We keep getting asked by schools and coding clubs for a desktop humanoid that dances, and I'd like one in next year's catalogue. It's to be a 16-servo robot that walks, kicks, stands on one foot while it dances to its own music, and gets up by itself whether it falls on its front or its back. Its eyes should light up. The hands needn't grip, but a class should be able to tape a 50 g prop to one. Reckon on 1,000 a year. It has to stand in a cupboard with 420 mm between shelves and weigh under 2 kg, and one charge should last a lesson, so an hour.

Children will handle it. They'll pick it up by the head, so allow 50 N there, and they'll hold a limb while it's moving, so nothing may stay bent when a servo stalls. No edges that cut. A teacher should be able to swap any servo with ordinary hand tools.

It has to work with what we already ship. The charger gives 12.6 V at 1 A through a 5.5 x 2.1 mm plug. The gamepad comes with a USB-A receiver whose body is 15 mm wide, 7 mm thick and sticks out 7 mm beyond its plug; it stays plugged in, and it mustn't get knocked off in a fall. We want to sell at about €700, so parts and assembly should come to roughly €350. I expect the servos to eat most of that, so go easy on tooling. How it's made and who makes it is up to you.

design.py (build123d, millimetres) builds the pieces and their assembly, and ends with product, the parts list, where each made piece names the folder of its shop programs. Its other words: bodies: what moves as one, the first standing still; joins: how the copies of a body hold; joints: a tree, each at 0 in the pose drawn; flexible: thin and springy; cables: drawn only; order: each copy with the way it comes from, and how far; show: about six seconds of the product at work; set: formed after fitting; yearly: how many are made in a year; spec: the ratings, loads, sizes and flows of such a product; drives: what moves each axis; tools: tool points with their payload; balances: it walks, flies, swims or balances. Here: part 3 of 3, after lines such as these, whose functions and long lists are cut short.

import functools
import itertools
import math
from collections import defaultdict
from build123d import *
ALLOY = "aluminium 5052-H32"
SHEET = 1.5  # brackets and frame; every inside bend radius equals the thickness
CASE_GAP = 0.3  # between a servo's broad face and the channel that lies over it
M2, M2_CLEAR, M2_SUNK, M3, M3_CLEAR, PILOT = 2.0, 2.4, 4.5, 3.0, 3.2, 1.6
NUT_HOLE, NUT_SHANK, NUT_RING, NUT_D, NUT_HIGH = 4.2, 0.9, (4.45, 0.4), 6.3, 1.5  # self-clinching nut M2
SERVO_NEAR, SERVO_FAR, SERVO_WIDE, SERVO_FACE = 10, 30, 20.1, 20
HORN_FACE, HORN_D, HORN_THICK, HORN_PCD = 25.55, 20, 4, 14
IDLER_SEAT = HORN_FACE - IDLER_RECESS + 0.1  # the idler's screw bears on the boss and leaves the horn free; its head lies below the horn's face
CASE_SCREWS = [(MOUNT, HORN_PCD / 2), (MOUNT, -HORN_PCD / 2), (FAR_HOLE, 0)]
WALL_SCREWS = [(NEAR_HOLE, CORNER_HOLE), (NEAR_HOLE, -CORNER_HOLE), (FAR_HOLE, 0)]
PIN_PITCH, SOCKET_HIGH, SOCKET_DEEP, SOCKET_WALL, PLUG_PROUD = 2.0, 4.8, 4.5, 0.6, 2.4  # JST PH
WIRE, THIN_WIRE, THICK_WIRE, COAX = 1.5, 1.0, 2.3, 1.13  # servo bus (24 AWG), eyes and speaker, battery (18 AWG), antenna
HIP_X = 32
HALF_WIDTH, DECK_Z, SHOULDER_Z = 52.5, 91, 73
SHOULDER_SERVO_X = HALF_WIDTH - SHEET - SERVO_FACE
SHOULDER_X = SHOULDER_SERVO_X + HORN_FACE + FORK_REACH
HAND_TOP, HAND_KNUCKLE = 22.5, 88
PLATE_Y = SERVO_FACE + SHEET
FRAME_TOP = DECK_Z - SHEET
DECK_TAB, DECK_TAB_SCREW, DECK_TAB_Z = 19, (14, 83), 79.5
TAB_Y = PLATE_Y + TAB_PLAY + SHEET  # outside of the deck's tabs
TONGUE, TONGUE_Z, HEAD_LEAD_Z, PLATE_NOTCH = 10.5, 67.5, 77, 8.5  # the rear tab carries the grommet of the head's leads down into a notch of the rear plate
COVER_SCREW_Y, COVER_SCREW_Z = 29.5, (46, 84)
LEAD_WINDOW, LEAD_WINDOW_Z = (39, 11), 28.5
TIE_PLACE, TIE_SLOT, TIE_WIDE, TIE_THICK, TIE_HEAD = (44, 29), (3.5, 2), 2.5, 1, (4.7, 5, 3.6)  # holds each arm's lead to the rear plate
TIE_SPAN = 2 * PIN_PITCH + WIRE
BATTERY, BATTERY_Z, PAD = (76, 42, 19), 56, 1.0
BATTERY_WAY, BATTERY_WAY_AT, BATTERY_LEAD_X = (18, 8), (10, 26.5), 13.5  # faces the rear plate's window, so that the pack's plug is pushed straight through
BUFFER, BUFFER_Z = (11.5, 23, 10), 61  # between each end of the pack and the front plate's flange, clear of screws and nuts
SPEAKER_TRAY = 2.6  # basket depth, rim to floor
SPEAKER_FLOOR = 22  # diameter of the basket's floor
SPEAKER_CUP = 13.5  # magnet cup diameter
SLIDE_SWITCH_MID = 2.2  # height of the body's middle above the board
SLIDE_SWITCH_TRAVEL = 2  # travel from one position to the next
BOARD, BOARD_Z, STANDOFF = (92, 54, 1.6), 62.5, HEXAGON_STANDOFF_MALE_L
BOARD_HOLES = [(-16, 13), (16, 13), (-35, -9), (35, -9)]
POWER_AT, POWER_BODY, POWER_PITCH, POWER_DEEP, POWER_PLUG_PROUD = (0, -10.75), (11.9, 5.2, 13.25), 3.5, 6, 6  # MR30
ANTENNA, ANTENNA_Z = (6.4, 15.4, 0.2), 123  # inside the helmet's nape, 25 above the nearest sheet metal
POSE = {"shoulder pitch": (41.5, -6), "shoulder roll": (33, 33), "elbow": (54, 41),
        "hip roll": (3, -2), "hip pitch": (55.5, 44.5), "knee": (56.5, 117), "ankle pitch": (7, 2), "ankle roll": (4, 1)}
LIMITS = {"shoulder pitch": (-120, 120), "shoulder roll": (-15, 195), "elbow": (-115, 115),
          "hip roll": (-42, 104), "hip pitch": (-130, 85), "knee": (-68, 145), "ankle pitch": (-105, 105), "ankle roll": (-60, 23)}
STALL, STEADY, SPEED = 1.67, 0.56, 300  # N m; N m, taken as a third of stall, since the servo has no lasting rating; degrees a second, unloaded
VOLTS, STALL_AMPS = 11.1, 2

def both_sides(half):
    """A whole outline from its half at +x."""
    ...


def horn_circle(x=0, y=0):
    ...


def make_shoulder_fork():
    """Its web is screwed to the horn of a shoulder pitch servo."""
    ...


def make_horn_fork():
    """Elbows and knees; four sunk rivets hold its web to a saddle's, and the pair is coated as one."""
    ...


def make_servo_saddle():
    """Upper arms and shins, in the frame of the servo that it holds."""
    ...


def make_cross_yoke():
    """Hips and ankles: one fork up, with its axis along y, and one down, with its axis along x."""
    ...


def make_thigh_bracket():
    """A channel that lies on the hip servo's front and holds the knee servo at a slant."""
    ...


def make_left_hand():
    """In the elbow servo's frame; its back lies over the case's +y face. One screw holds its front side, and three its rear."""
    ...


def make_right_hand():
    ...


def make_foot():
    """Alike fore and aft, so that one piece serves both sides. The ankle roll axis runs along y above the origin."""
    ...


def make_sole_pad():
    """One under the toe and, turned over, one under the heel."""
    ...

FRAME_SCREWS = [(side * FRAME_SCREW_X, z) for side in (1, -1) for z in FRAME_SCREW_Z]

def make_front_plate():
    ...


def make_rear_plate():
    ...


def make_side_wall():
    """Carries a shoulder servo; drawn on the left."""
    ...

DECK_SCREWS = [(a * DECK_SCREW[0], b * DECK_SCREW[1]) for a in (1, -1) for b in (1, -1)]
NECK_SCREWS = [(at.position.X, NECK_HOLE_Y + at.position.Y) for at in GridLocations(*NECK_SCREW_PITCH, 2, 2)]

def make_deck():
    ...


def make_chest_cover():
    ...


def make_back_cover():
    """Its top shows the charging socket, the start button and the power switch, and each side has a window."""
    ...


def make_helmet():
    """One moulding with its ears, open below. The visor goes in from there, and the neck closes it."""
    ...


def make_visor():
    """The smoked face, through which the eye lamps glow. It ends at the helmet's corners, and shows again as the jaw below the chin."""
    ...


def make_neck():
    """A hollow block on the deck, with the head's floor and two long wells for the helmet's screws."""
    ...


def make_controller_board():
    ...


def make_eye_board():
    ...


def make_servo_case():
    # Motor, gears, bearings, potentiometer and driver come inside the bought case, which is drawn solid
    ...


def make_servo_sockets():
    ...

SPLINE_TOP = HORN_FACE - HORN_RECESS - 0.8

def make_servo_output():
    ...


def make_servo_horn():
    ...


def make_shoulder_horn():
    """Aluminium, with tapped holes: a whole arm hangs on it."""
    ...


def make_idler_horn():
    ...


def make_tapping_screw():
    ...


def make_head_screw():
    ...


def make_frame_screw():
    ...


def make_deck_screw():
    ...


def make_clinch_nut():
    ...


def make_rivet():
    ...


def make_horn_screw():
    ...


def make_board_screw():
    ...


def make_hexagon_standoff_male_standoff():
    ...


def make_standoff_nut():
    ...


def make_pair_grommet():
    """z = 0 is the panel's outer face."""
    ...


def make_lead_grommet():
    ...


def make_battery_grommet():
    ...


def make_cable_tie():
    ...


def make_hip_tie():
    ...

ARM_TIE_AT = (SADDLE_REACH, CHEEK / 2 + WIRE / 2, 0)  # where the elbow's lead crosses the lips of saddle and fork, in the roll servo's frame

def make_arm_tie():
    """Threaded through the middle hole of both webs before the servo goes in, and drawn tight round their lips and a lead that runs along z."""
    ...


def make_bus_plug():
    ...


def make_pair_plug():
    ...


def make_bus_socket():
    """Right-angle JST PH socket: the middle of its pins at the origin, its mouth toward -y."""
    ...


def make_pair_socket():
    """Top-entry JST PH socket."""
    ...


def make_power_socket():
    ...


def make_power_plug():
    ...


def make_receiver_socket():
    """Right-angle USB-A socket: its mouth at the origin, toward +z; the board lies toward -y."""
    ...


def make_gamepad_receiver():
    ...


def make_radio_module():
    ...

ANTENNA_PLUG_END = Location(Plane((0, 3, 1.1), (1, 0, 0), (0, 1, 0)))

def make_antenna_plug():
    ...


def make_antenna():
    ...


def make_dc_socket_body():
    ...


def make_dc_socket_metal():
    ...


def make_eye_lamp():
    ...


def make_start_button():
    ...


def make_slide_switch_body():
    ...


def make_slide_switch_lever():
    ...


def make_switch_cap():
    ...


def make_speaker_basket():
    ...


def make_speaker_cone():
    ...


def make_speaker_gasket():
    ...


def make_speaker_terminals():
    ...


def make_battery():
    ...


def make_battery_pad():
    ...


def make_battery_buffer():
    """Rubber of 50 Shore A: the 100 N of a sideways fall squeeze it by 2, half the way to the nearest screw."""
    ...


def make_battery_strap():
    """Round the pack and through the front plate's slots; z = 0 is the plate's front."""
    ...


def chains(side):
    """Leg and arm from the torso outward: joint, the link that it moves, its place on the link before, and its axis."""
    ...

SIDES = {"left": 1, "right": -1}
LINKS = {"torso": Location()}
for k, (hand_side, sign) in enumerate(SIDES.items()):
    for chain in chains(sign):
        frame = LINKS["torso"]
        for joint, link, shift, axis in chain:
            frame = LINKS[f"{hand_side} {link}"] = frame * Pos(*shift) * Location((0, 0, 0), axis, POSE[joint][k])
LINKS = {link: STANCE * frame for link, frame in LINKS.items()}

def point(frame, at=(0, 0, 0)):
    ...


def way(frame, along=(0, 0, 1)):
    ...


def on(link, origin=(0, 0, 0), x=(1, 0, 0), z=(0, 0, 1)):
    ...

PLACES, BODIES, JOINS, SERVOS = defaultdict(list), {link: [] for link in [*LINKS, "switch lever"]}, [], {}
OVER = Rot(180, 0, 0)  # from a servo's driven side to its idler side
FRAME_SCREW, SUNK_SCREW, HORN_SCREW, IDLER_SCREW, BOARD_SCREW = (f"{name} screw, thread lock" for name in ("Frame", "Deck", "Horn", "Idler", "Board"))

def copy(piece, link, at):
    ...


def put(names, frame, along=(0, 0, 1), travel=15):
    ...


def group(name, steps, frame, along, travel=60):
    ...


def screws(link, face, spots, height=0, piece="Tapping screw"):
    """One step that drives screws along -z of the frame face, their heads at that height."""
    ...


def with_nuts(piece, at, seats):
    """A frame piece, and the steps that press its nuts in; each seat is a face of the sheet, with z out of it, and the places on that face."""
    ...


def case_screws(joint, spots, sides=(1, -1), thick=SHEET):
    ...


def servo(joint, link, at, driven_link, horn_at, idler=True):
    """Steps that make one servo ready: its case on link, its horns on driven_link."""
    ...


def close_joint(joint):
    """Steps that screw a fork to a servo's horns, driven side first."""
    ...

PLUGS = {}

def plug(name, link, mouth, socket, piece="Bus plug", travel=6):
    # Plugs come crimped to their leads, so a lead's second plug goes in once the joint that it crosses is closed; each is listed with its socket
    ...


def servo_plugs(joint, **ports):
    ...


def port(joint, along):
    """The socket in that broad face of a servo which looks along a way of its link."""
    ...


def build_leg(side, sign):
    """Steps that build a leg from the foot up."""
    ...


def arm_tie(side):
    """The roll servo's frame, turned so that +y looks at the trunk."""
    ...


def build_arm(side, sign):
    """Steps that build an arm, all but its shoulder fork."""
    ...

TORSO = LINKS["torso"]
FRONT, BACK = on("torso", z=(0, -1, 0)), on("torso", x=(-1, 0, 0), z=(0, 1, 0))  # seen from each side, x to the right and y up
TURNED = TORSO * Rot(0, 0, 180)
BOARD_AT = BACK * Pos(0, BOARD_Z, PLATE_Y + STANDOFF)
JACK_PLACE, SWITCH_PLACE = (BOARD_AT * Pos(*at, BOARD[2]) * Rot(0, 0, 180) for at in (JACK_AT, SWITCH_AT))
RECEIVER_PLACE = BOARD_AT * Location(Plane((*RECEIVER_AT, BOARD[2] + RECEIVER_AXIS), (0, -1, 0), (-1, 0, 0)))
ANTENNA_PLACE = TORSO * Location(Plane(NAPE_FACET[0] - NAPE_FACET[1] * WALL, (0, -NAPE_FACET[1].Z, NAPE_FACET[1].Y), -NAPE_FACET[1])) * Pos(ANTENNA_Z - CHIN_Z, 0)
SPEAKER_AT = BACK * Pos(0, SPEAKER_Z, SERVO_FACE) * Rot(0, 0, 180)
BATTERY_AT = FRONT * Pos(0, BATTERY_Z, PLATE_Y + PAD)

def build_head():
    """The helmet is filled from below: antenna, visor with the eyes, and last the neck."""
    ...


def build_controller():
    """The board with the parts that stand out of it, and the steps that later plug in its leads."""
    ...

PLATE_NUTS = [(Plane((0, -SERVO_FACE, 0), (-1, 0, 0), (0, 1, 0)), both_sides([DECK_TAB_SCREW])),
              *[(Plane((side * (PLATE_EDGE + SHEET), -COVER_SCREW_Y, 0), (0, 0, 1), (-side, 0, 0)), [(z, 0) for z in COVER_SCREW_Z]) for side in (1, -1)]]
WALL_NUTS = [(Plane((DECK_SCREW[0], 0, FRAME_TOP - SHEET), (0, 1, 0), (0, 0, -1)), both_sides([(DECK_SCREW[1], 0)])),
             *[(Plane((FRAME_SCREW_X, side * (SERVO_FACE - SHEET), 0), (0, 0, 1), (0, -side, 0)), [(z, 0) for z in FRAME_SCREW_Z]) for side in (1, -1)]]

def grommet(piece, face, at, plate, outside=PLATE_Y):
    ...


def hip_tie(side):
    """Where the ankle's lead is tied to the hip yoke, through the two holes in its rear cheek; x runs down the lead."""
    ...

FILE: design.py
def build_robot():
    z, back, front = (0, 0, 1), (0, 1, 0), (0, -1, 0)
    steps, speaker = with_nuts("Rear plate", TURNED, PLATE_NUTS), [copy("Speaker " + part, "torso", SPEAKER_AT) for part in ("gasket", "basket", "cone", "terminals")]
    ties = [copy("Cable tie", "torso", BACK * Pos(*at, PLATE_Y)) for at in both_sides([TIE_PLACE])]
    JOINS.extend([[speaker[0], "Rear plate-1", "glue"], *[[tie, "Rear plate-1", "tie"] for tie in ties]])
    steps += [grommet("Lead grommet", BACK, (0, LEAD_WINDOW_Z), "Rear plate-1"), put(speaker, FRONT),
              screws("torso", BOARD_AT, BOARD_HOLES, -STANDOFF, "Standoff"), screws("torso", BOARD_AT * OVER, [(x, -y) for x, y in BOARD_HOLES], STANDOFF + SHEET, "Standoff nut")]
    for side, sign in SIDES.items():
        roll, pitch, out = f"{side} hip roll", f"{side} shoulder pitch", (sign, 0, 0)
        steps += group(roll + " servo", servo(roll, "torso", on("torso", (sign * HIP_X, 0, 0), z, front), f"{side} hip", on(f"{side} hip", x=z, z=front)), TORSO, (0, 0, -1))
        steps += [*case_screws(roll, CASE_SCREWS, [-1]), *servo_plugs(roll, feed=port(roll, (-sign, 0, 0)))]
        horn_at = on(f"{side} shoulder", (sign * (SHOULDER_SERVO_X - SHOULDER_X), 0, 0), z, out) * Rot(0, 0, 45)
        wall = [*servo(pitch, "torso", on("torso", (sign * SHOULDER_SERVO_X, 0, SHOULDER_Z), (0, 0, -1), out), f"{side} shoulder", horn_at, idler=False),
                *group(f"{side} wall", with_nuts("Side wall", TORSO if sign > 0 else TURNED, WALL_NUTS), TORSO, out, 20), *case_screws(pitch, WALL_SCREWS, [1]), *servo_plugs(pitch, feed=port(pitch, back), on=port(pitch, front))]
        steps += group(f"{side} side", wall, TORSO, front)
    steps.append(screws("torso", BACK, FRAME_SCREWS, PLATE_Y, FRAME_SCREW))
    plate, pad, pack = "Front plate-1", copy("Battery pad", "torso", BATTERY_AT * Pos(0, 0, -PAD)), copy("Battery", "torso", BATTERY_AT)
    strap = copy("Battery strap", "torso", BATTERY_AT * Pos(0, 0, -PAD))
    buffers = [copy("Battery buffer", "torso", FRONT * Pos(*at, PLATE_Y)) for at in both_sides([((BATTERY[0] + BUFFER[0]) / 2, BUFFER_Z)])]
    # Pad and buffers stick to the plate only. The pack lies loose between the buffers, and the strap, closed by hook and loop, holds it down.
    JOINS.extend([*[[soft, plate, "glue"] for soft in (pad, *buffers)], [strap, pack, "tie"]])
    # While the front is still open, the leads of the trunk and the speaker are laid out through the rear plate's window.
    # The pack is strapped to the loose front plate, and its plug goes through that window as the plate comes on.
    loose_plate = [*with_nuts("Front plate", TORSO, PLATE_NUTS), grommet("Battery grommet", FRONT, BATTERY_WAY_AT, plate), put(pad, FRONT), put(buffers, FRONT), put(pack, FRONT, travel=25), {"put": [strap], "in_place": "threaded"}]
    steps += [*group("front plate", loose_plate, FRONT, z, 20), screws("torso", FRONT, FRAME_SCREWS, PLATE_Y, FRAME_SCREW), *[s for side in SIDES for s in case_screws(f"{side} hip roll", CASE_SCREWS, [1])]]
    # The head's leads go through the grommet in the loose deck, and come down with it; they hang outside the torso until the controller is on.
    top = [*build_head(), put(deck := copy("Deck", "torso", TORSO), TORSO, (0, 0, -1)), screws("torso", TORSO * OVER, [(x, -y) for x, y in NECK_SCREWS], -FRAME_TOP, "Head screw"), grommet("Pair grommet", BACK, (0, HEAD_LEAD_Z), deck, TAB_Y)]
    controller, plugging = build_controller()
    steps += [*group("head and deck", top, TORSO, z, 30), screws("torso", TORSO, DECK_SCREWS, DECK_Z, SUNK_SCREW),
              *[screws("torso", face, both_sides([DECK_TAB_SCREW]), TAB_Y, FRAME_SCREW) for face in (FRONT, BACK)],
              *group("controller", controller, BACK, z, 30), screws("torso", BOARD_AT, BOARD_HOLES, BOARD[2], BOARD_SCREW), *plugging]
    steps += [*[{"put": [tie], "in_place": "tied"} for tie in ties], put(copy("Chest cover", "torso", TORSO), FRONT, travel=30), {"put": [copy("Back cover", "torso", TURNED)], "path": [way(TORSO, (0, 0, 7)), way(TORSO, (0, 35, 0))]}]
    for side, sign in SIDES.items():
        out = (sign, 0, 0)
        steps.append(screws("torso", on("torso", x=(0, sign, 0), z=out), [(y, h) for y in (-COVER_SCREW_Y, COVER_SCREW_Y) for h in COVER_SCREW_Z], HALF_WIDTH, FRAME_SCREW))
    steps.append(plug("receiver", "torso", RECEIVER_PLACE, "Receiver socket-1", "Gamepad receiver", 25))
    for side, sign in SIDES.items():
        steps += [*group(f"{side} leg", build_leg(side, sign), LINKS[f"{side} hip"], (0, 0, -1), 40), *close_joint(f"{side} hip roll")]
        JOINS.append([tie := copy("Hip tie", f"{side} hip", hip_tie(side)), f"Cross yoke-{len(PLACES['Cross yoke'])}", "tie"])
        steps.append({"put": [tie], "in_place": "tied"})
    for side, sign in SIDES.items():
        shoulder, out = f"{side} shoulder", (sign, 0, 0)
        steps += [put(copy("Shoulder fork", shoulder, on(shoulder, x=(-sign, 0, 0), z=front)), TORSO, out), *close_joint(f"{side} shoulder pitch"),
                  *group(f"{side} arm", build_arm(side, sign), TORSO, out), *close_joint(f"{side} shoulder roll")]
    return steps


ORDER = build_robot()


# ---------------------------------------------------------------- leads
LEAD_EXIT = {"battery": Pos(0, 0, POWER_PLUG_PROUD), "antenna": ANTENNA_PLUG_END}
ENDS = {name: (link, mouth * LEAD_EXIT.get(name, Pos(0, 0, PLUG_PROUD))) for name, (link, mouth) in PLUGS.items()}
ENDS["pack"] = ("torso", on("torso", (BATTERY_LEAD_X, -PLATE_Y - PAD - BATTERY[2] / 2, BATTERY_Z - BATTERY[1] / 2), (-1, 0, 0), (0, 0, -1)))
ENDS["speaker terminals"] = ("torso", SPEAKER_AT * Pos(0, -(SPEAKER_FLOOR + SPEAKER_CUP) / 4, -SPEAKER_TRAY - 1.3) * Rot(0, 180, 0))
ENDS["antenna feed"] = ("torso", ANTENNA_PLACE * Location((-1.25, 0, ANTENNA[2] + COAX / 2), (0, -90, 0)))
for hand_side, sign in SIDES.items():
    for name, along in (("tie in", -1), ("tie out", 1)):
        ENDS[f"{hand_side} {name}"] = ("torso", on("torso", (sign * (TIE_PLACE[0] + along * TIE_WIDE / 2), PLATE_Y + WIRE / 2, TIE_PLACE[1]), (0, 0, -sign), (sign * along, 0, 0)))
        ENDS[f"{hand_side} arm {name}"] = (f"{hand_side} upper arm", arm_tie(hand_side) * Pos(*ARM_TIE_AT) * Location(Plane((0, 0, sign * along * TIE_WIDE / 2), (sign, 0, 0), (0, 0, sign * along))))
        ENDS[f"{hand_side} hip {name}"] = (f"{hand_side} hip", hip_tie(hand_side) * Location(Plane((along * TIE_WIDE / 2, 0, WIRE / 2), (0, 1, 0), (along, 0, 0))))

# From where to where each lead runs, and the places that it passes on each link, with x outward. Each has slack for the whole range of the joints that it crosses.
SERVO_LEADS = [
    ("left right", "trunk", "shoulder pitch feed", {"torso": [(13.5, 30.5, 29), (14, 20.5, 25.5), (16.5, 14.5, 31), (6, 11, 46), (1, 8, 57), (6, 16.5, 69), (12, 18.5, 68), (16.5, 17.5, 68)]}),
    ("left right", "shoulder pitch on", "hip roll feed", {"torso": [(17, -17, 68.5), (12, -18.5, 69), (6, -16.5, 69), (7, -10, 42.5), (17.5, -7.5, 32.5), (14.5, 5, 23.5), (10, 11.5, 12), (12, 11.5, 8.5)]}),
    ("left right", "thigh", "hip pitch feed", {"torso": [(20, 31.5, 20), (14.5, 30.5, 2), (12, 21, -10)], "hip": [(-16.5, 4, -11), (-6, -3, -16), (0.5, -1, -20.5), (5, 7, -26), (1.5, 20, -31.5), (-7.5, 20.5, -36.5)]}),
    # The knee's lead lies close behind the thigh's servos and inboard of the yoke's rear ear, where neither the yoke nor the folded shin reaches it.
    ("left right", "hip pitch on", "knee feed", {"thigh": [(-16.5, 14, -13), (-19.5, 13, -14), (-21, 5.5, -21), (-12.5, 2.5, -28.5), (-16.5, -3, -38.5), (-23, 2, -42.5), (-22, 8, -43), (-15, 10, -44)]}),
    ("left right", "ankle", "hip tie in", {"torso": [(31, 33.5, 25.5), (32, 49.5, 9)], "hip": [(0, 43, -0.5), (0, 32, -6.5)]}),
    ("left", "hip tie out", "ankle pitch feed", {"hip": [(-0.5, 34, -31), (-3, 42, -58), (-8, 20, -78)], "shin": [(-22, 36, -18), (-20, 55, -38), (-15, 46, -57), (-12, 25, -55)]}),
    ("right", "hip tie out", "ankle pitch feed", {"hip": [(0, 33, -28.5), (2.5, 64, -33), (2, 69, -55.5), (0.5, 30, -63), (0, 1.5, -59.5), (-17, -5.5, -70)], "shin": [(-15.5, 24, -52)]}),
    ("left right", "ankle pitch on", "ankle roll feed", {"ankle": [(-4, 1.5, -22), (-1.5, 2, -25), (2.5, 15, -31), (-12.5, 21.5, -28.5), (-21.5, 16.5, -36), (-19, 13, -42.5)]}),
    ("left right", "arm", "tie in", {"torso": [(41, 31, 25), (39, 30, 17), (32, 29, 13.5), (24.5, 26.5, 18), (26.5, 25, 27), (34.5, 24, 30)]}),
    ("left", "tie out", "shoulder roll feed", {"torso": [(53.5, 24.5, 28.5), (61.5, 35.5, 28), (59.5, 52, 41), (56, 38, 53), (55.5, 26, 44.5), (56, 17.5, 40), (59, 6, 41.5)]}),
    ("right", "tie out", "shoulder roll feed", {"torso": [(54, 25, 28.5), (61.5, 36, 22.5), (62.5, 41, 8.5), (61, 28, 2.5), (59.5, 16.5, 18), (60.5, 13, 42)]}),
    # The elbow's lead lies close round the roll servo, inside the circle that the shoulder fork's lips sweep, and is tied where it has passed them. Only its loop hangs free.
    ("left right", "shoulder roll on", "arm tie in", {"upper arm": [(0, 10, 16.1), (0.2, 6.3, 17.6), (0.5, 2, 17.3), (-5.5, -7.5, 14), (-13, -6.5, 8.5), (-13, -4, -2), (-12, -9, -16), (-12, -12, -27.5), (-13, -7.5, -34)]}),
    ("left", "arm tie out", "elbow feed", {"upper arm": [(-13.5, 7, -34), (-20, 13, -24), (-29, 16.5, -14), (-38.5, 23.5, -17), (-39.5, 27.5, -28), (-31.5, 26, -39.5), (-24, 21, -43.5)]}),
    ("right", "arm tie out", "elbow feed", {"upper arm": [(-13.5, 9, -34.5), (-18, 22, -28), (-20, 36, -32), (-21, 34.5, -44.5), (-21.5, 19, -48)]}),
]
OTHER_LEADS = [
    (3, THICK_WIRE, "pack", "battery", {"torso": [(13.4, -30, 29.5), (12.8, -25.4, 26.3), (11, -17.7, 25.6), (3, 2.5, 28.1), (0.2, 20.2, 25.1), (0.1, 24.2, 24.9), (0, 28.8, 26.6)]}),
    (2, THIN_WIRE, "eyes", "eye board", {"torso": [(11.5, 41.5, 86), (7, 43.5, 86), (1, 40.5, 86), (1, 30, 88.5), (1.5, 27, 86.5), (1.5, 26.4, 84.5), (1.5, 26.4, 81), (1.5, 26, 78.5), (1, 20, 74.5), (1, 0, 80.5), (1.5, -6.5, 93), (0.5, -1, 104), (0.5, 1.5, 113)]}),
    (1, COAX, "antenna", "antenna feed", {"torso": [(-14.5, 34.5, 82), (-12.5, 40, 84), (-4, 39, 86), (-2, 32, 89), (-1.5, 27, 86), (-1.5, 26.5, 84), (-1.5, 26.5, 81.5), (-1.5, 26, 79), (-1.5, 20.5, 75), (-2, 0, 80), (-2, -7.5, 93), (-2, -4, 103), (-1.5, 8, 106.5), (0, 20, 113.5)]}),
    (2, THIN_WIRE, "speaker", "speaker terminals", {"torso": [(-39.5, 43, 56.5), (-33, 42.5, 47), (-14, 41, 37), (-8.5, 34, 32), (-7, 27.5, 30.5), (-6.5, 18.5, 30), (-3.5, 7.5, 24), (-1, 10.5, 17.5)]}),
]


def lead(start, end, route, wires, d, side="", sign=1):
    """Wires side by side, each from a pin of one plug to the same pin of the other; the flat lead twists evenly on its way."""
    (first, leave), (last, enter) = ENDS[start], ENDS[end]
    passed = [(link if link == "torso" else f"{side} {link}", p) for link, places in route.items() for p in places]
    links = [first, *[link for link, _ in passed], last]
    spots = [leave.position, *[Vector(point(LINKS[link], (sign * x, y, z))) for link, (x, y, z) in passed], enter.position]
    steps = [b - a for a, b in zip(spots, spots[1:])]
    headings = [Vector(way(leave)), *[(a / a.dot(a) + b / b.dot(b)).normalized() for a, b in zip(steps, steps[1:])], -Vector(way(enter))]
    rows = [Vector(way(leave, (1, 0, 0)))]
    for a, b in zip(headings, headings[1:]):
        rows.append((rows[-1] - (a + b) * (rows[-1].dot(b) / (1 + a.dot(b)))).normalized())
    pins = Vector(way(enter, (1, 0, 0)))
    twist = math.atan2(rows[-1].cross(pins).dot(headings[-1]), rows[-1].dot(pins))
    run = [0, *itertools.accumulate(step.length for step in steps)]
    rows = [row * math.cos(turn) + heading.cross(row) * math.sin(turn) for row, heading, turn in zip(rows, headings, (twist * s / run[-1] for s in run))]
    pitches = [POWER_PITCH] * len(spots) if end == "battery" else [PIN_PITCH, *[d + 0.1] * len(passed), PIN_PITCH]
    return [{"d": d, "finish": "black rubber", "through": [[link, [round(v, 2) for v in spot + row * pitch * (k - (wires - 1) / 2)], [round(v, 3) for v in heading]]
                                                         for link, spot, row, pitch, heading in zip(links, spots, rows, pitches, headings)]} for k in range(wires)]


CABLES = [wire for sides, start, end, route in SERVO_LEADS for side in sides.split() for wire in lead(f"{side} {start}", f"{side} {end}", route, 3, WIRE, side, SIDES[side])]
for before in [wire for wire in CABLES if any(math.dist(wire["through"][-1][1], point(at)) < TIE_SPAN for name, (_, at) in ENDS.items() if name.endswith("tie in"))]:  # one lead on both sides of its tie
    after = min(CABLES, key=lambda wire: math.dist(wire["through"][0][1], before["through"][-1][1]))
    after["through"][:0] = before["through"]
    CABLES.remove(before)
CABLES += [wire for wires, d, start, end, route in OTHER_LEADS for wire in lead(start, end, route, wires, d)]

if __name__ == "__main__":
    def copies(piece, make):
        shape = make()
        return [at * shape for at in PLACES[piece]]

    assembly = Compound(children=[
        *copies("Front plate", make_front_plate),  # Front plate
        *copies("Rear plate", make_rear_plate),  # Rear plate
        *copies("Side wall", make_side_wall),  # Side wall
        *copies("Deck", make_deck),  # Deck
        *copies("Chest cover", make_chest_cover),  # Chest cover
        *copies("Back cover", make_back_cover),  # Back cover
        *copies("Helmet", make_helmet),  # Helmet
        *copies("Visor", make_visor),  # Visor
        *copies("Neck", make_neck),  # Neck
        *copies("Shoulder fork", make_shoulder_fork),  # Shoulder fork
        *copies("Horn fork", make_horn_fork),  # Horn fork
        *copies("Servo saddle", make_servo_saddle),  # Servo saddle
        *copies("Cross yoke", make_cross_yoke),  # Cross yoke
        *copies("Thigh bracket", make_thigh_bracket),  # Thigh bracket
        *copies("Left hand", make_left_hand),  # Left hand
        *copies("Right hand", make_right_hand),  # Right hand
        *copies("Foot", make_foot),  # Foot
        *copies("Sole pad", make_sole_pad),  # Sole pad
        *copies("Servo case", make_servo_case),  # Servo case
        *copies("Servo sockets", make_servo_sockets),  # Servo sockets
        *copies("Servo output", make_servo_output),  # Servo output
        *copies("Servo horn", make_servo_horn),  # Servo horn
        *copies("Shoulder horn", make_shoulder_horn),  # Shoulder horn
        *copies("Idler horn", make_idler_horn),  # Idler horn
        *copies("Controller board", make_controller_board),  # Controller board
        *copies("Eye board", make_eye_board),  # Eye board
        *copies("Eye lamp", make_eye_lamp),  # Eye lamp
        *copies("Battery", make_battery),  # Battery
        *copies("Battery pad", make_battery_pad),  # Battery pad
        *copies("Battery buffer", make_battery_buffer),  # Battery buffer
        *copies("Battery strap", make_battery_strap),  # Battery strap
        *copies("Speaker basket", make_speaker_basket),  # Speaker basket
        *copies("Speaker cone", make_speaker_cone),  # Speaker cone
        *copies("Speaker gasket", make_speaker_gasket),  # Speaker gasket
        *copies("Speaker terminals", make_speaker_terminals),  # Speaker terminals
        *copies("Charging socket", make_dc_socket_body),  # Charging socket
        *copies("Charging socket contacts", make_dc_socket_metal),  # Charging socket contacts
        *copies("Start button", make_start_button),  # Start button
        *copies("Power switch", make_slide_switch_body),  # Power switch
        *copies("Power switch lever", make_slide_switch_lever),  # Power switch lever
        *copies("Switch cap", make_switch_cap),  # Switch cap
        *copies("Radio module", make_radio_module),  # Radio module
        *copies("Receiver socket", make_receiver_socket),  # Receiver socket
        *copies("Gamepad receiver", make_gamepad_receiver),  # Gamepad receiver
        *copies("Antenna", make_antenna),  # Antenna
        *copies("Antenna plug", make_antenna_plug),  # Antenna plug
        *copies("Power socket", make_power_socket),  # Power socket
        *copies("Power plug", make_power_plug),  # Power plug
        *copies("Bus socket", make_bus_socket),  # Bus socket
        *copies("Pair socket", make_pair_socket),  # Pair socket
        *copies("Bus plug", make_bus_plug),  # Bus plug
        *copies("Pair plug", make_pair_plug),  # Pair plug
        *copies("Standoff", make_hexagon_standoff_male_standoff),  # Standoff
        *copies("Standoff nut", make_standoff_nut),  # Standoff nut
        *copies("Tapping screw", make_tapping_screw),  # Tapping screw
        *copies("Head screw", make_head_screw),  # Head screw
        *copies("Frame screw, thread lock", make_frame_screw),  # Frame screw, thread lock
        *copies("Deck screw, thread lock", make_deck_screw),  # Deck screw, thread lock
        *copies("Horn screw, thread lock", make_horn_screw),  # Horn screw, thread lock
        *copies("Idler screw, thread lock", make_horn_screw),  # Idler screw, thread lock
        *copies("Board screw, thread lock", make_board_screw),  # Board screw, thread lock
        *copies("Clinch nut", make_clinch_nut),  # Clinch nut
        *copies("Rivet", make_rivet),  # Rivet
        *copies("Pair grommet", make_pair_grommet),  # Pair grommet
        *copies("Lead grommet", make_lead_grommet),  # Lead grommet
        *copies("Battery grommet", make_battery_grommet),  # Battery grommet
        *copies("Cable tie", make_cable_tie),  # Cable tie
        *copies("Arm tie", make_arm_tie),  # Arm tie
        *copies("Hip tie", make_hip_tie),  # Hip tie
    ])

WHITE, SERVO = "white paint", "LX-824HV serial bus servo with potentiometer, metal gears, 11.1 V, 1.67 N m"
JACK, SWITCH, SPEAKER = "DC barrel socket 5.5 x 2.1, for boards, 24 V 2.5 A", "slide switch SPDT, 8.6 x 4.4, 2 mm travel, lever 4, right angle", "small loudspeaker 28 x 5, 8 ohm, 0.5 W"


def sheet_piece(folder):
    return {"folder": folder, "material": ALLOY, "finish": WHITE}


def thread(male, d, pitch, start, end, at=(0, 0)):
    return {"male": male, "d": d, "pitch": pitch, "from": [*at, start], "to": [*at, end]}


def room_for(joint, side):
    """How far other joints move from the stance as drawn, so that no limb is in the way of this joint's whole range."""
    other, = set(SIDES) - {side}
    angles = {"hip roll": [(other, "hip roll", 60), (side, "shoulder roll", 150), (other, "shoulder roll", 150)], "hip pitch": [(side, "knee", 0)], "knee": [(side, "shoulder roll", 90)],
              "ankle pitch": [(side, "knee", 55)], "shoulder pitch": [(side, "shoulder roll", 55)], "shoulder roll": [(side, "shoulder pitch", 90), (side, "elbow", -25)],
              "elbow": [(side, "shoulder roll", 90)]}.get(joint)
    return {"after": {f"{hand} {name}": angle - POSE[name][list(SIDES).index(hand)] for hand, name, angle in angles}} if angles else {}


JOINTS = []
for k, (hand_side, sign) in enumerate(SIDES.items()):
    for chain in chains(sign):
        parent = "torso"
        for joint, link, _, axis in chain:
            name, link = f"{hand_side} {joint}", f"{hand_side} {link}"
            JOINTS.append({"name": name, "type": "hinge", "on": parent, "moves": link, "at": point(SERVOS[name]["at"]), "axis": way(LINKS[link], axis), "range": [end - POSE[joint][k] for end in LIMITS[joint]],
                           **room_for(joint, hand_side)})
            parent = link
JOINTS.append({"name": "power switch", "type": "slide", "on": "torso", "moves": "switch lever", "at": point(SWITCH_PLACE, (0, 0, SLIDE_SWITCH_MID)), "axis": way(SWITCH_PLACE, (1, 0, 0)),
               "range": [0, SLIDE_SWITCH_TRAVEL], "holds_by": ["Power switch lever-1", "Power switch-1"]})


def figure(seconds, **angles):
    """One figure of the dance: the joints' angles, left and right."""
    return {"move": {f"{side} {joint.replace('_', ' ')}": pair[k] - POSE[joint.replace("_", " ")][k] for joint, pair in angles.items() for k, side in enumerate(SIDES)}, "seconds": seconds}


# The dance begins and ends with the weight well over the left sole
POISE = figure(0.6, shoulder_pitch=(41.5, 20), shoulder_roll=(65, 30), elbow=(30, 25), hip_roll=(2, -1.5), hip_pitch=(55.5, 60), knee=(57.5, 110), ankle_pitch=(8, 10), ankle_roll=(6.5, 1))

product = {
    "name": "16-servo dancing humanoid robot",
    "yearly": 1000,
    "pieces": {
        **{piece: sheet_piece(piece.lower().replace(" ", "_")) for piece in ("Shoulder fork", "Horn fork", "Servo saddle", "Cross yoke", "Thigh bracket", "Left hand", "Right hand", "Foot", "Front plate", "Rear plate", "Side wall", "Deck", "Chest cover", "Back cover")},
        "Sole pad": {"folder": "sole_pad", "material": "rubber", "finish": "black rubber"},
        "Battery pad": {"folder": "battery_pad", "material": "foam", "finish": "black foam"},
        "Battery buffer": {"folder": "battery_buffer", "material": "rubber EPDM", "finish": "black rubber"},
        "Helmet": {"folder": "helmet", "material": "ABS", "finish": "white plastic"},
        "Visor": {"folder": "visor", "material": "PC", "finish": "black smoked translucent plastic"},
        "Neck": {"folder": "neck", "material": "ABS", "finish": "black plastic"},
        "Controller board": {"folder": "controller_board", "material": "FR4", "finish": "black"},
        "Eye board": {"folder": "eye_board", "material": "FR4", "finish": "black"},

        "Servo case": {"bought": SERVO, "material": "PA6-GF30", "finish": "black plastic", "grams": 51, "threads": [thread(False, M3, 0.5, -IDLER_SEAT, 8 - IDLER_SEAT)]},
        "Servo sockets": {"bought": SERVO, "material": "PA6", "finish": "white plastic", "grams": 1},
        "Servo output": {"bought": SERVO, "material": "brass", "finish": "brass", "grams": 2.5, "threads": [thread(False, M3, 0.5, SPLINE_TOP, SPLINE_TOP - 7)]},
        "Servo horn": {"bought": SERVO, "material": "PA6-GF30", "finish": "black plastic", "grams": 1.3},
        "Shoulder horn": {"bought": "aluminium horn 20 mm for a 25-tooth spline, four M2 holes on 14", "material": "aluminium", "finish": "aluminium", "grams": 2.8,
                          "threads": [thread(False, M2, 0.4, HORN_FACE, HORN_FACE - HORN_THICK, at) for at in horn_circle()]},
        "Idler horn": {"bought": "idler horn 20 mm for LX-824HV", "material": "PA6-GF30", "finish": "black plastic", "grams": 1.2},
        "Tapping screw": {"bought": "TAPPING 2x6", "finish": "nickel"},  # into the pilot holes that horns and cases come with
        "Head screw": {"bought": "TAPPING 2x8", "finish": "nickel"},
        FRAME_SCREW: {"bought": "ISO7045 M2x5", "finish": "nickel"},
        SUNK_SCREW: {"bought": "ISO10642 M2x5", "finish": "nickel"},
        HORN_SCREW: {"bought": "ISO7045 M3x6", "finish": "blackened steel"},
        IDLER_SCREW: {"bought": "ISO7045 M3x6", "finish": "nickel"},
        BOARD_SCREW: {"bought": "ISO7045 M3x5", "finish": "nickel"},
        "Clinch nut": {"bought": "self-clinching nut M2 for sheet from 1 mm, hole 4.2, steel", "material": "zinc steel", "finish": "zinc steel", "grams": 0.4, "threads": [thread(False, M2, 0.4, NUT_HIGH, -NUT_SHANK)]},
        "Rivet": {"bought": "countersunk solid rivet 2 x 5, 90 degrees, aluminium", "material": "aluminium", "finish": WHITE, "grams": 0.05, "set": True},
        "Pair grommet": {"bought": "rubber grommet for a 12 mm hole, 12 x 8, 1.5 mm panel", "material": "rubber", "finish": "black rubber", "grams": 0.91, "flexible": True},
        "Lead grommet": {"bought": "grommet strip for 1.5 mm sheet, 90 long", "material": "rubber", "finish": "black rubber", "grams": 0.4, "flexible": True},
        "Battery grommet": {"bought": "grommet strip for 1.5 mm sheet, 40 long", "material": "rubber", "finish": "black rubber", "grams": 0.2, "flexible": True},
        **{tie: {"bought": "black nylon cable tie, 2.5 wide, drawn tight round a flat lead", "material": "pa66", "finish": "black plastic", "grams": 0.2} for tie in ("Cable tie", "Arm tie", "Hip tie")},
        "Standoff": {"bought": "male-female hexagon standoff M3 x 6 + 6, 5.5 across flats, brass", "material": "brass", "finish": "brass", "grams": 1.41, "threads": [thread(True, M3, 0.5, -0.75, -6), thread(False, M3, 0.5, STANDOFF, STANDOFF - 4.5)]},
        "Standoff nut": {"bought": "ISO10511 M3", "finish": "nickel"},
        "Bus plug": {"bought": "JST PHR-3 plug, 2 A", "material": "PA6", "finish": "white plastic", "grams": 0.2},
        "Pair plug": {"bought": "JST PHR-2 plug, 2 A", "material": "PA6", "finish": "white plastic", "grams": 0.15},
        "Bus socket": {"bought": "JST S3B-PH-K socket, 2 A", "material": "PA6", "finish": "white plastic", "grams": 0.3},
        "Pair socket": {"bought": "JST B2B-PH-K socket, 2 A", "material": "PA6", "finish": "white plastic", "grams": 0.2},
        "Power socket": {"bought": "MR30PW-M socket, three poles, 15 A, 30 A peak", "material": "PA6", "finish": "yellow plastic", "grams": 2},
        "Power plug": {"bought": "MR30-F plug, three poles, 15 A, 30 A peak", "material": "PA6", "finish": "yellow plastic", "grams": 1.6},
        "Radio module": {"bought": "ESP32-S3-WROOM-1U-N16 radio module, 3.3 V, with a U.FL port for its antenna", "material": "FR4", "finish": "nickel", "grams": 2},
        "Receiver socket": {"bought": "USB-A socket, right angle, Molex 67643", "material": "brass, nickel-plated", "finish": "nickel", "grams": 2},
        "Gamepad receiver": {"bought": "USB-A nano receiver of the gamepad, 2.4 GHz, 19 x 15 x 7", "material": "ABS", "finish": "black plastic", "grams": 2},
        "Antenna": {"bought": "flexible 2.4 GHz antenna 15.4 x 6.4, self-adhesive, with a 1.13 coaxial lead", "material": "polyimide", "finish": "black plastic", "grams": 0.05},
        "Antenna plug": {"bought": "U.FL plug for a 1.13 coaxial lead", "material": "brass", "finish": "brass", "grams": 0.05},
        "Switch cap": {"bought": "cap for a slide switch's 2 x 1.5 lever", "material": "ABS", "finish": "black plastic", "grams": 0.05},
        "Charging socket": {"bought": JACK, "material": "pbt", "finish": "black plastic", "grams": 1.23},
        "Charging socket contacts": {"bought": JACK, "material": "brass, nickel-plated", "finish": "nickel", "grams": 0.42},
        "Eye lamp": {"bought": "blue LED, 5 mm round, diffused, 3 V 20 mA", "material": "epoxy", "finish": "#1030ff plastic", "grams": 0.25},
        "Start button": {"bought": "tactile switch 6 x 6, right angle, PTS645", "material": "PA6", "finish": "black plastic", "grams": 0.5},
        "Power switch": {"bought": SWITCH, "material": "zinc steel", "finish": "zinc steel", "grams": 0.37},
        "Power switch lever": {"bought": SWITCH, "material": "pom", "finish": "black plastic", "grams": 0.04},
        "Speaker basket": {"bought": SPEAKER, "material": "zinc steel", "finish": "zinc steel", "grams": 5.2},
        "Speaker cone": {"bought": SPEAKER, "material": "paper or polyester film", "finish": "black", "grams": 0.16, "flexible": True},
        "Speaker gasket": {"bought": SPEAKER, "material": "grey board", "finish": "grey", "grams": 0.08},
        "Speaker terminals": {"bought": SPEAKER, "material": "epoxy board with solder pads", "finish": "green", "grams": 0.03},
        "Battery": {"bought": "lithium polymer battery pack 11.1 V 2 Ah 10 C with protection and balancing board and 10k thermistor", "material": "lithium polymer", "finish": "black plastic", "grams": 150},
        "Battery strap": {"bought": "hook-and-loop strap 16 x 200, hooks on one face and loops on the other", "material": "fabric", "finish": "black fabric", "grams": 2},
    },
    "bodies": BODIES,
    "joins": JOINS,
    "joints": JOINTS,
    "drives": [{"joint": name, "by": [s["case"], s["output"]], "rated": STEADY, "peak": STALL, "speed": SPEED} for name, s in SERVOS.items()],
    "tools": [{"on": f"{hand}-1", "at": point(PLACES[hand][0], (HAND_KNUCKLE - 8, SERVO_WIDE / 2 + CASE_GAP, 0)), "payload_kg": 0.05} for hand in ("Left hand", "Right hand")],
    # It walks, dances and gets up from stored figures; the tilt sensor only tells a fall. In getting up the feet stay 64 apart, so that the hips never drag a loaded sole sideways;
    # the coated hands slide instead. From its front it leans onto the left hand, which then reaches the floor until the weight is over the soles. Hip roll takes 0.3 N m,
    # 0.6 at the worst. The left shoulder takes 0.75 for three seconds (1.0 on a floor that grips the coat), and the knees 0.85 for one. 1.2 seconds a figure, left/right:
    # From its front     shoulder pitch    roll   elbow   hip roll    pitch      knee  ankle pitch    roll
    #   arms out                      0      90       0          0        0         0            0       0
    #   hands ahead                 105     145     100          0        5        40           25       0
    #   knees in                    120     125     100          0       25       125           70       0
    #   on all fours                120      90      75          0       70       125           70       0
    #   hips up                     120      20      15          0       80        65           65       0
    #   soles flat                   96       3       0          0       85        79           70       0
    #   right hand off               80    9/60    5/20       6/-6    85/71     89/58        70/54  13/-13
    #   leaning left             52/-20   16/40    -3/0     15/-15    85/56    109/52        70/43  21/-21
    #   over the soles           22/-60   30/25    -6/0     15/-15    85/59    130/84        68/48  20/-20
    #   trunk up                  0/-30   40/20       0       7/-7    65/54    110/89        55/45    8/-8
    #   standing                      0      15       0          0       35        60           25       0
    # From its back      shoulder pitch    roll   elbow   hip roll    pitch      knee  ankle pitch    roll
    #   arms out                      0      90       0          0        0         0            0       0
    #   hands behind                -85     140     100          0       60       125           10       0
    #   bridge                     -110     110      70          0       -5       120           50       0
    #   soles flat                  -70      30      15          0       -5       130           70       0
    #   squat                       -45      15       5          0       55       130           70       0
    #   standing                      0      15       0          0       35        60           25       0
    "balances": True,
    # Supply rails
    #   battery, 11.1 V, 20 A at most: pack with its own protection, balancing and thermistor; three silicone wires (plus, minus, thermistor), MR30 plug, 15 A fuse
    #   charging, 12.6 V, 1 A: barrel socket, 2 A fuse and a guard of two transistors that drops no voltage at the end of the charge and lets none back; it opens near 45 C in the pack,
    #     or above 14.8 V until the inlet is under 13.6 V again. The pack's own board cuts off an overcharged cell
    #   servo rail, 11.1 V, 1.7 A mean, 10.7 A with all servos at their rated torque: from the fuse through the transistor that the slide switch turns on; this switch cuts all drives
    #   logic, 3.3 V, 0.6 A: step-down converter on the servo rail, for radio module, tilt sensor, bus buffers, serial bridge, buzzer and amplifier
    #   receiver, 5 V, 0.1 A: regulator on the servo rail, for the USB-A socket that takes the receiver of the gamepad
    # Each servo holds its own driver and potentiometer, and has no brake. Three-wire leads (ground, supply, data) chain them in twos from eight sockets on the controller:
    #   "trunk": shoulder pitch, hip roll; "thigh": hip pitch, knee; "ankle": ankle pitch, ankle roll; "arm": shoulder roll, elbow; each once for the left and once for the right
    #   A chain draws 1.3 A with both servos at their rated torque, and its plugs bear 2 A. Its own resettable fuse holds 2 A, and opens if both servos stay stalled (4 A)
    # Eyes: 8 mA from the servo rail through a transistor, by a thin pair through the neck, beside the antenna's coaxial lead. Speaker: the amplifier's bridge, by a thin pair.
    # The tilt sensor is on the board.
    "cables": CABLES,
    "order": ORDER,
    # On one foot the weight lies at least 14 inside the sole's edge, and no servo holds more than its rated torque
    "show": [
        {"light": True, "seconds": 0.2},
        POISE,
        figure(0.7, shoulder_pitch=(0, 90), shoulder_roll=(80, 5), elbow=(0, 70), hip_roll=(6, 14), hip_pitch=(57, 55), knee=(66, 95), ankle_pitch=(15, 40), ankle_roll=(7.5, -15)),  # side kick, with the trunk over the left hip
        figure(0.7, shoulder_pitch=(-45, 100), shoulder_roll=(70, 15), elbow=(10, 40), hip_roll=(2, 8), hip_pitch=(56.5, 85), knee=(57, 60), ankle_pitch=(6.5, -15), ankle_roll=(7, 5)),  # front kick
        figure(0.7, shoulder_pitch=(0, 40), shoulder_roll=(80, 30), elbow=(30, 60), hip_roll=(1, 0.5), hip_pitch=(54, 43.5), knee=(59.5, 41), ankle_pitch=(11.5, 3.5), ankle_roll=(6, -7.5)),  # right foot down
        figure(0.8, shoulder_pitch=(80, 0), shoulder_roll=(5, 95), elbow=(80, 0), hip_roll=(12, -10.5), hip_pitch=(59, 56.5), knee=(64.5, 61.5), ankle_pitch=(11.5, 11), ankle_roll=(-9, 8)),  # weight over to the right
        figure(0.7, shoulder_pitch=(110, -30), shoulder_roll=(5, 95), elbow=(80, 0), hip_roll=(8.5, -7), hip_pitch=(85, 50), knee=(110, 51.5), ankle_pitch=(30, 7.5), ankle_roll=(-9, 7)),  # left knee up
        figure(0.8, shoulder_pitch=(65, 20), shoulder_roll=(5, 100), elbow=(70, 0), hip_roll=(11, -9.5), hip_pitch=(61, 59), knee=(63.5, 61.5), ankle_pitch=(9.5, 9.5), ankle_roll=(-9, 7.5)),  # left foot down
        figure(0.9, shoulder_pitch=(0, 0), shoulder_roll=(120, 150), elbow=(-10, -60), hip_roll=(1.5, 0), hip_pitch=(53.5, 43.5), knee=(61, 43.5), ankle_pitch=(13.5, 6), ankle_roll=(5.5, -7)),  # weight back to the left, arms up
        figure(0.8, shoulder_pitch=(10, 30), shoulder_roll=(80, 40), elbow=(10, 30), hip_roll=(0.5, 1), hip_pitch=(53.5, 80), knee=(60.5, 115), ankle_pitch=(13, 42), ankle_roll=(7, 0)),  # right knee up
        POISE,
    ],
    "spec": {"grams": 1720, "volts": VOLTS, "watts": 19, "run_hours": 1,
             "loads": [*[{"joint": name, "newton_metres": STALL} for name in SERVOS if name.startswith("left")], {"on": "Helmet-1", "newtons": 50, "way": way(TORSO)}]},
}
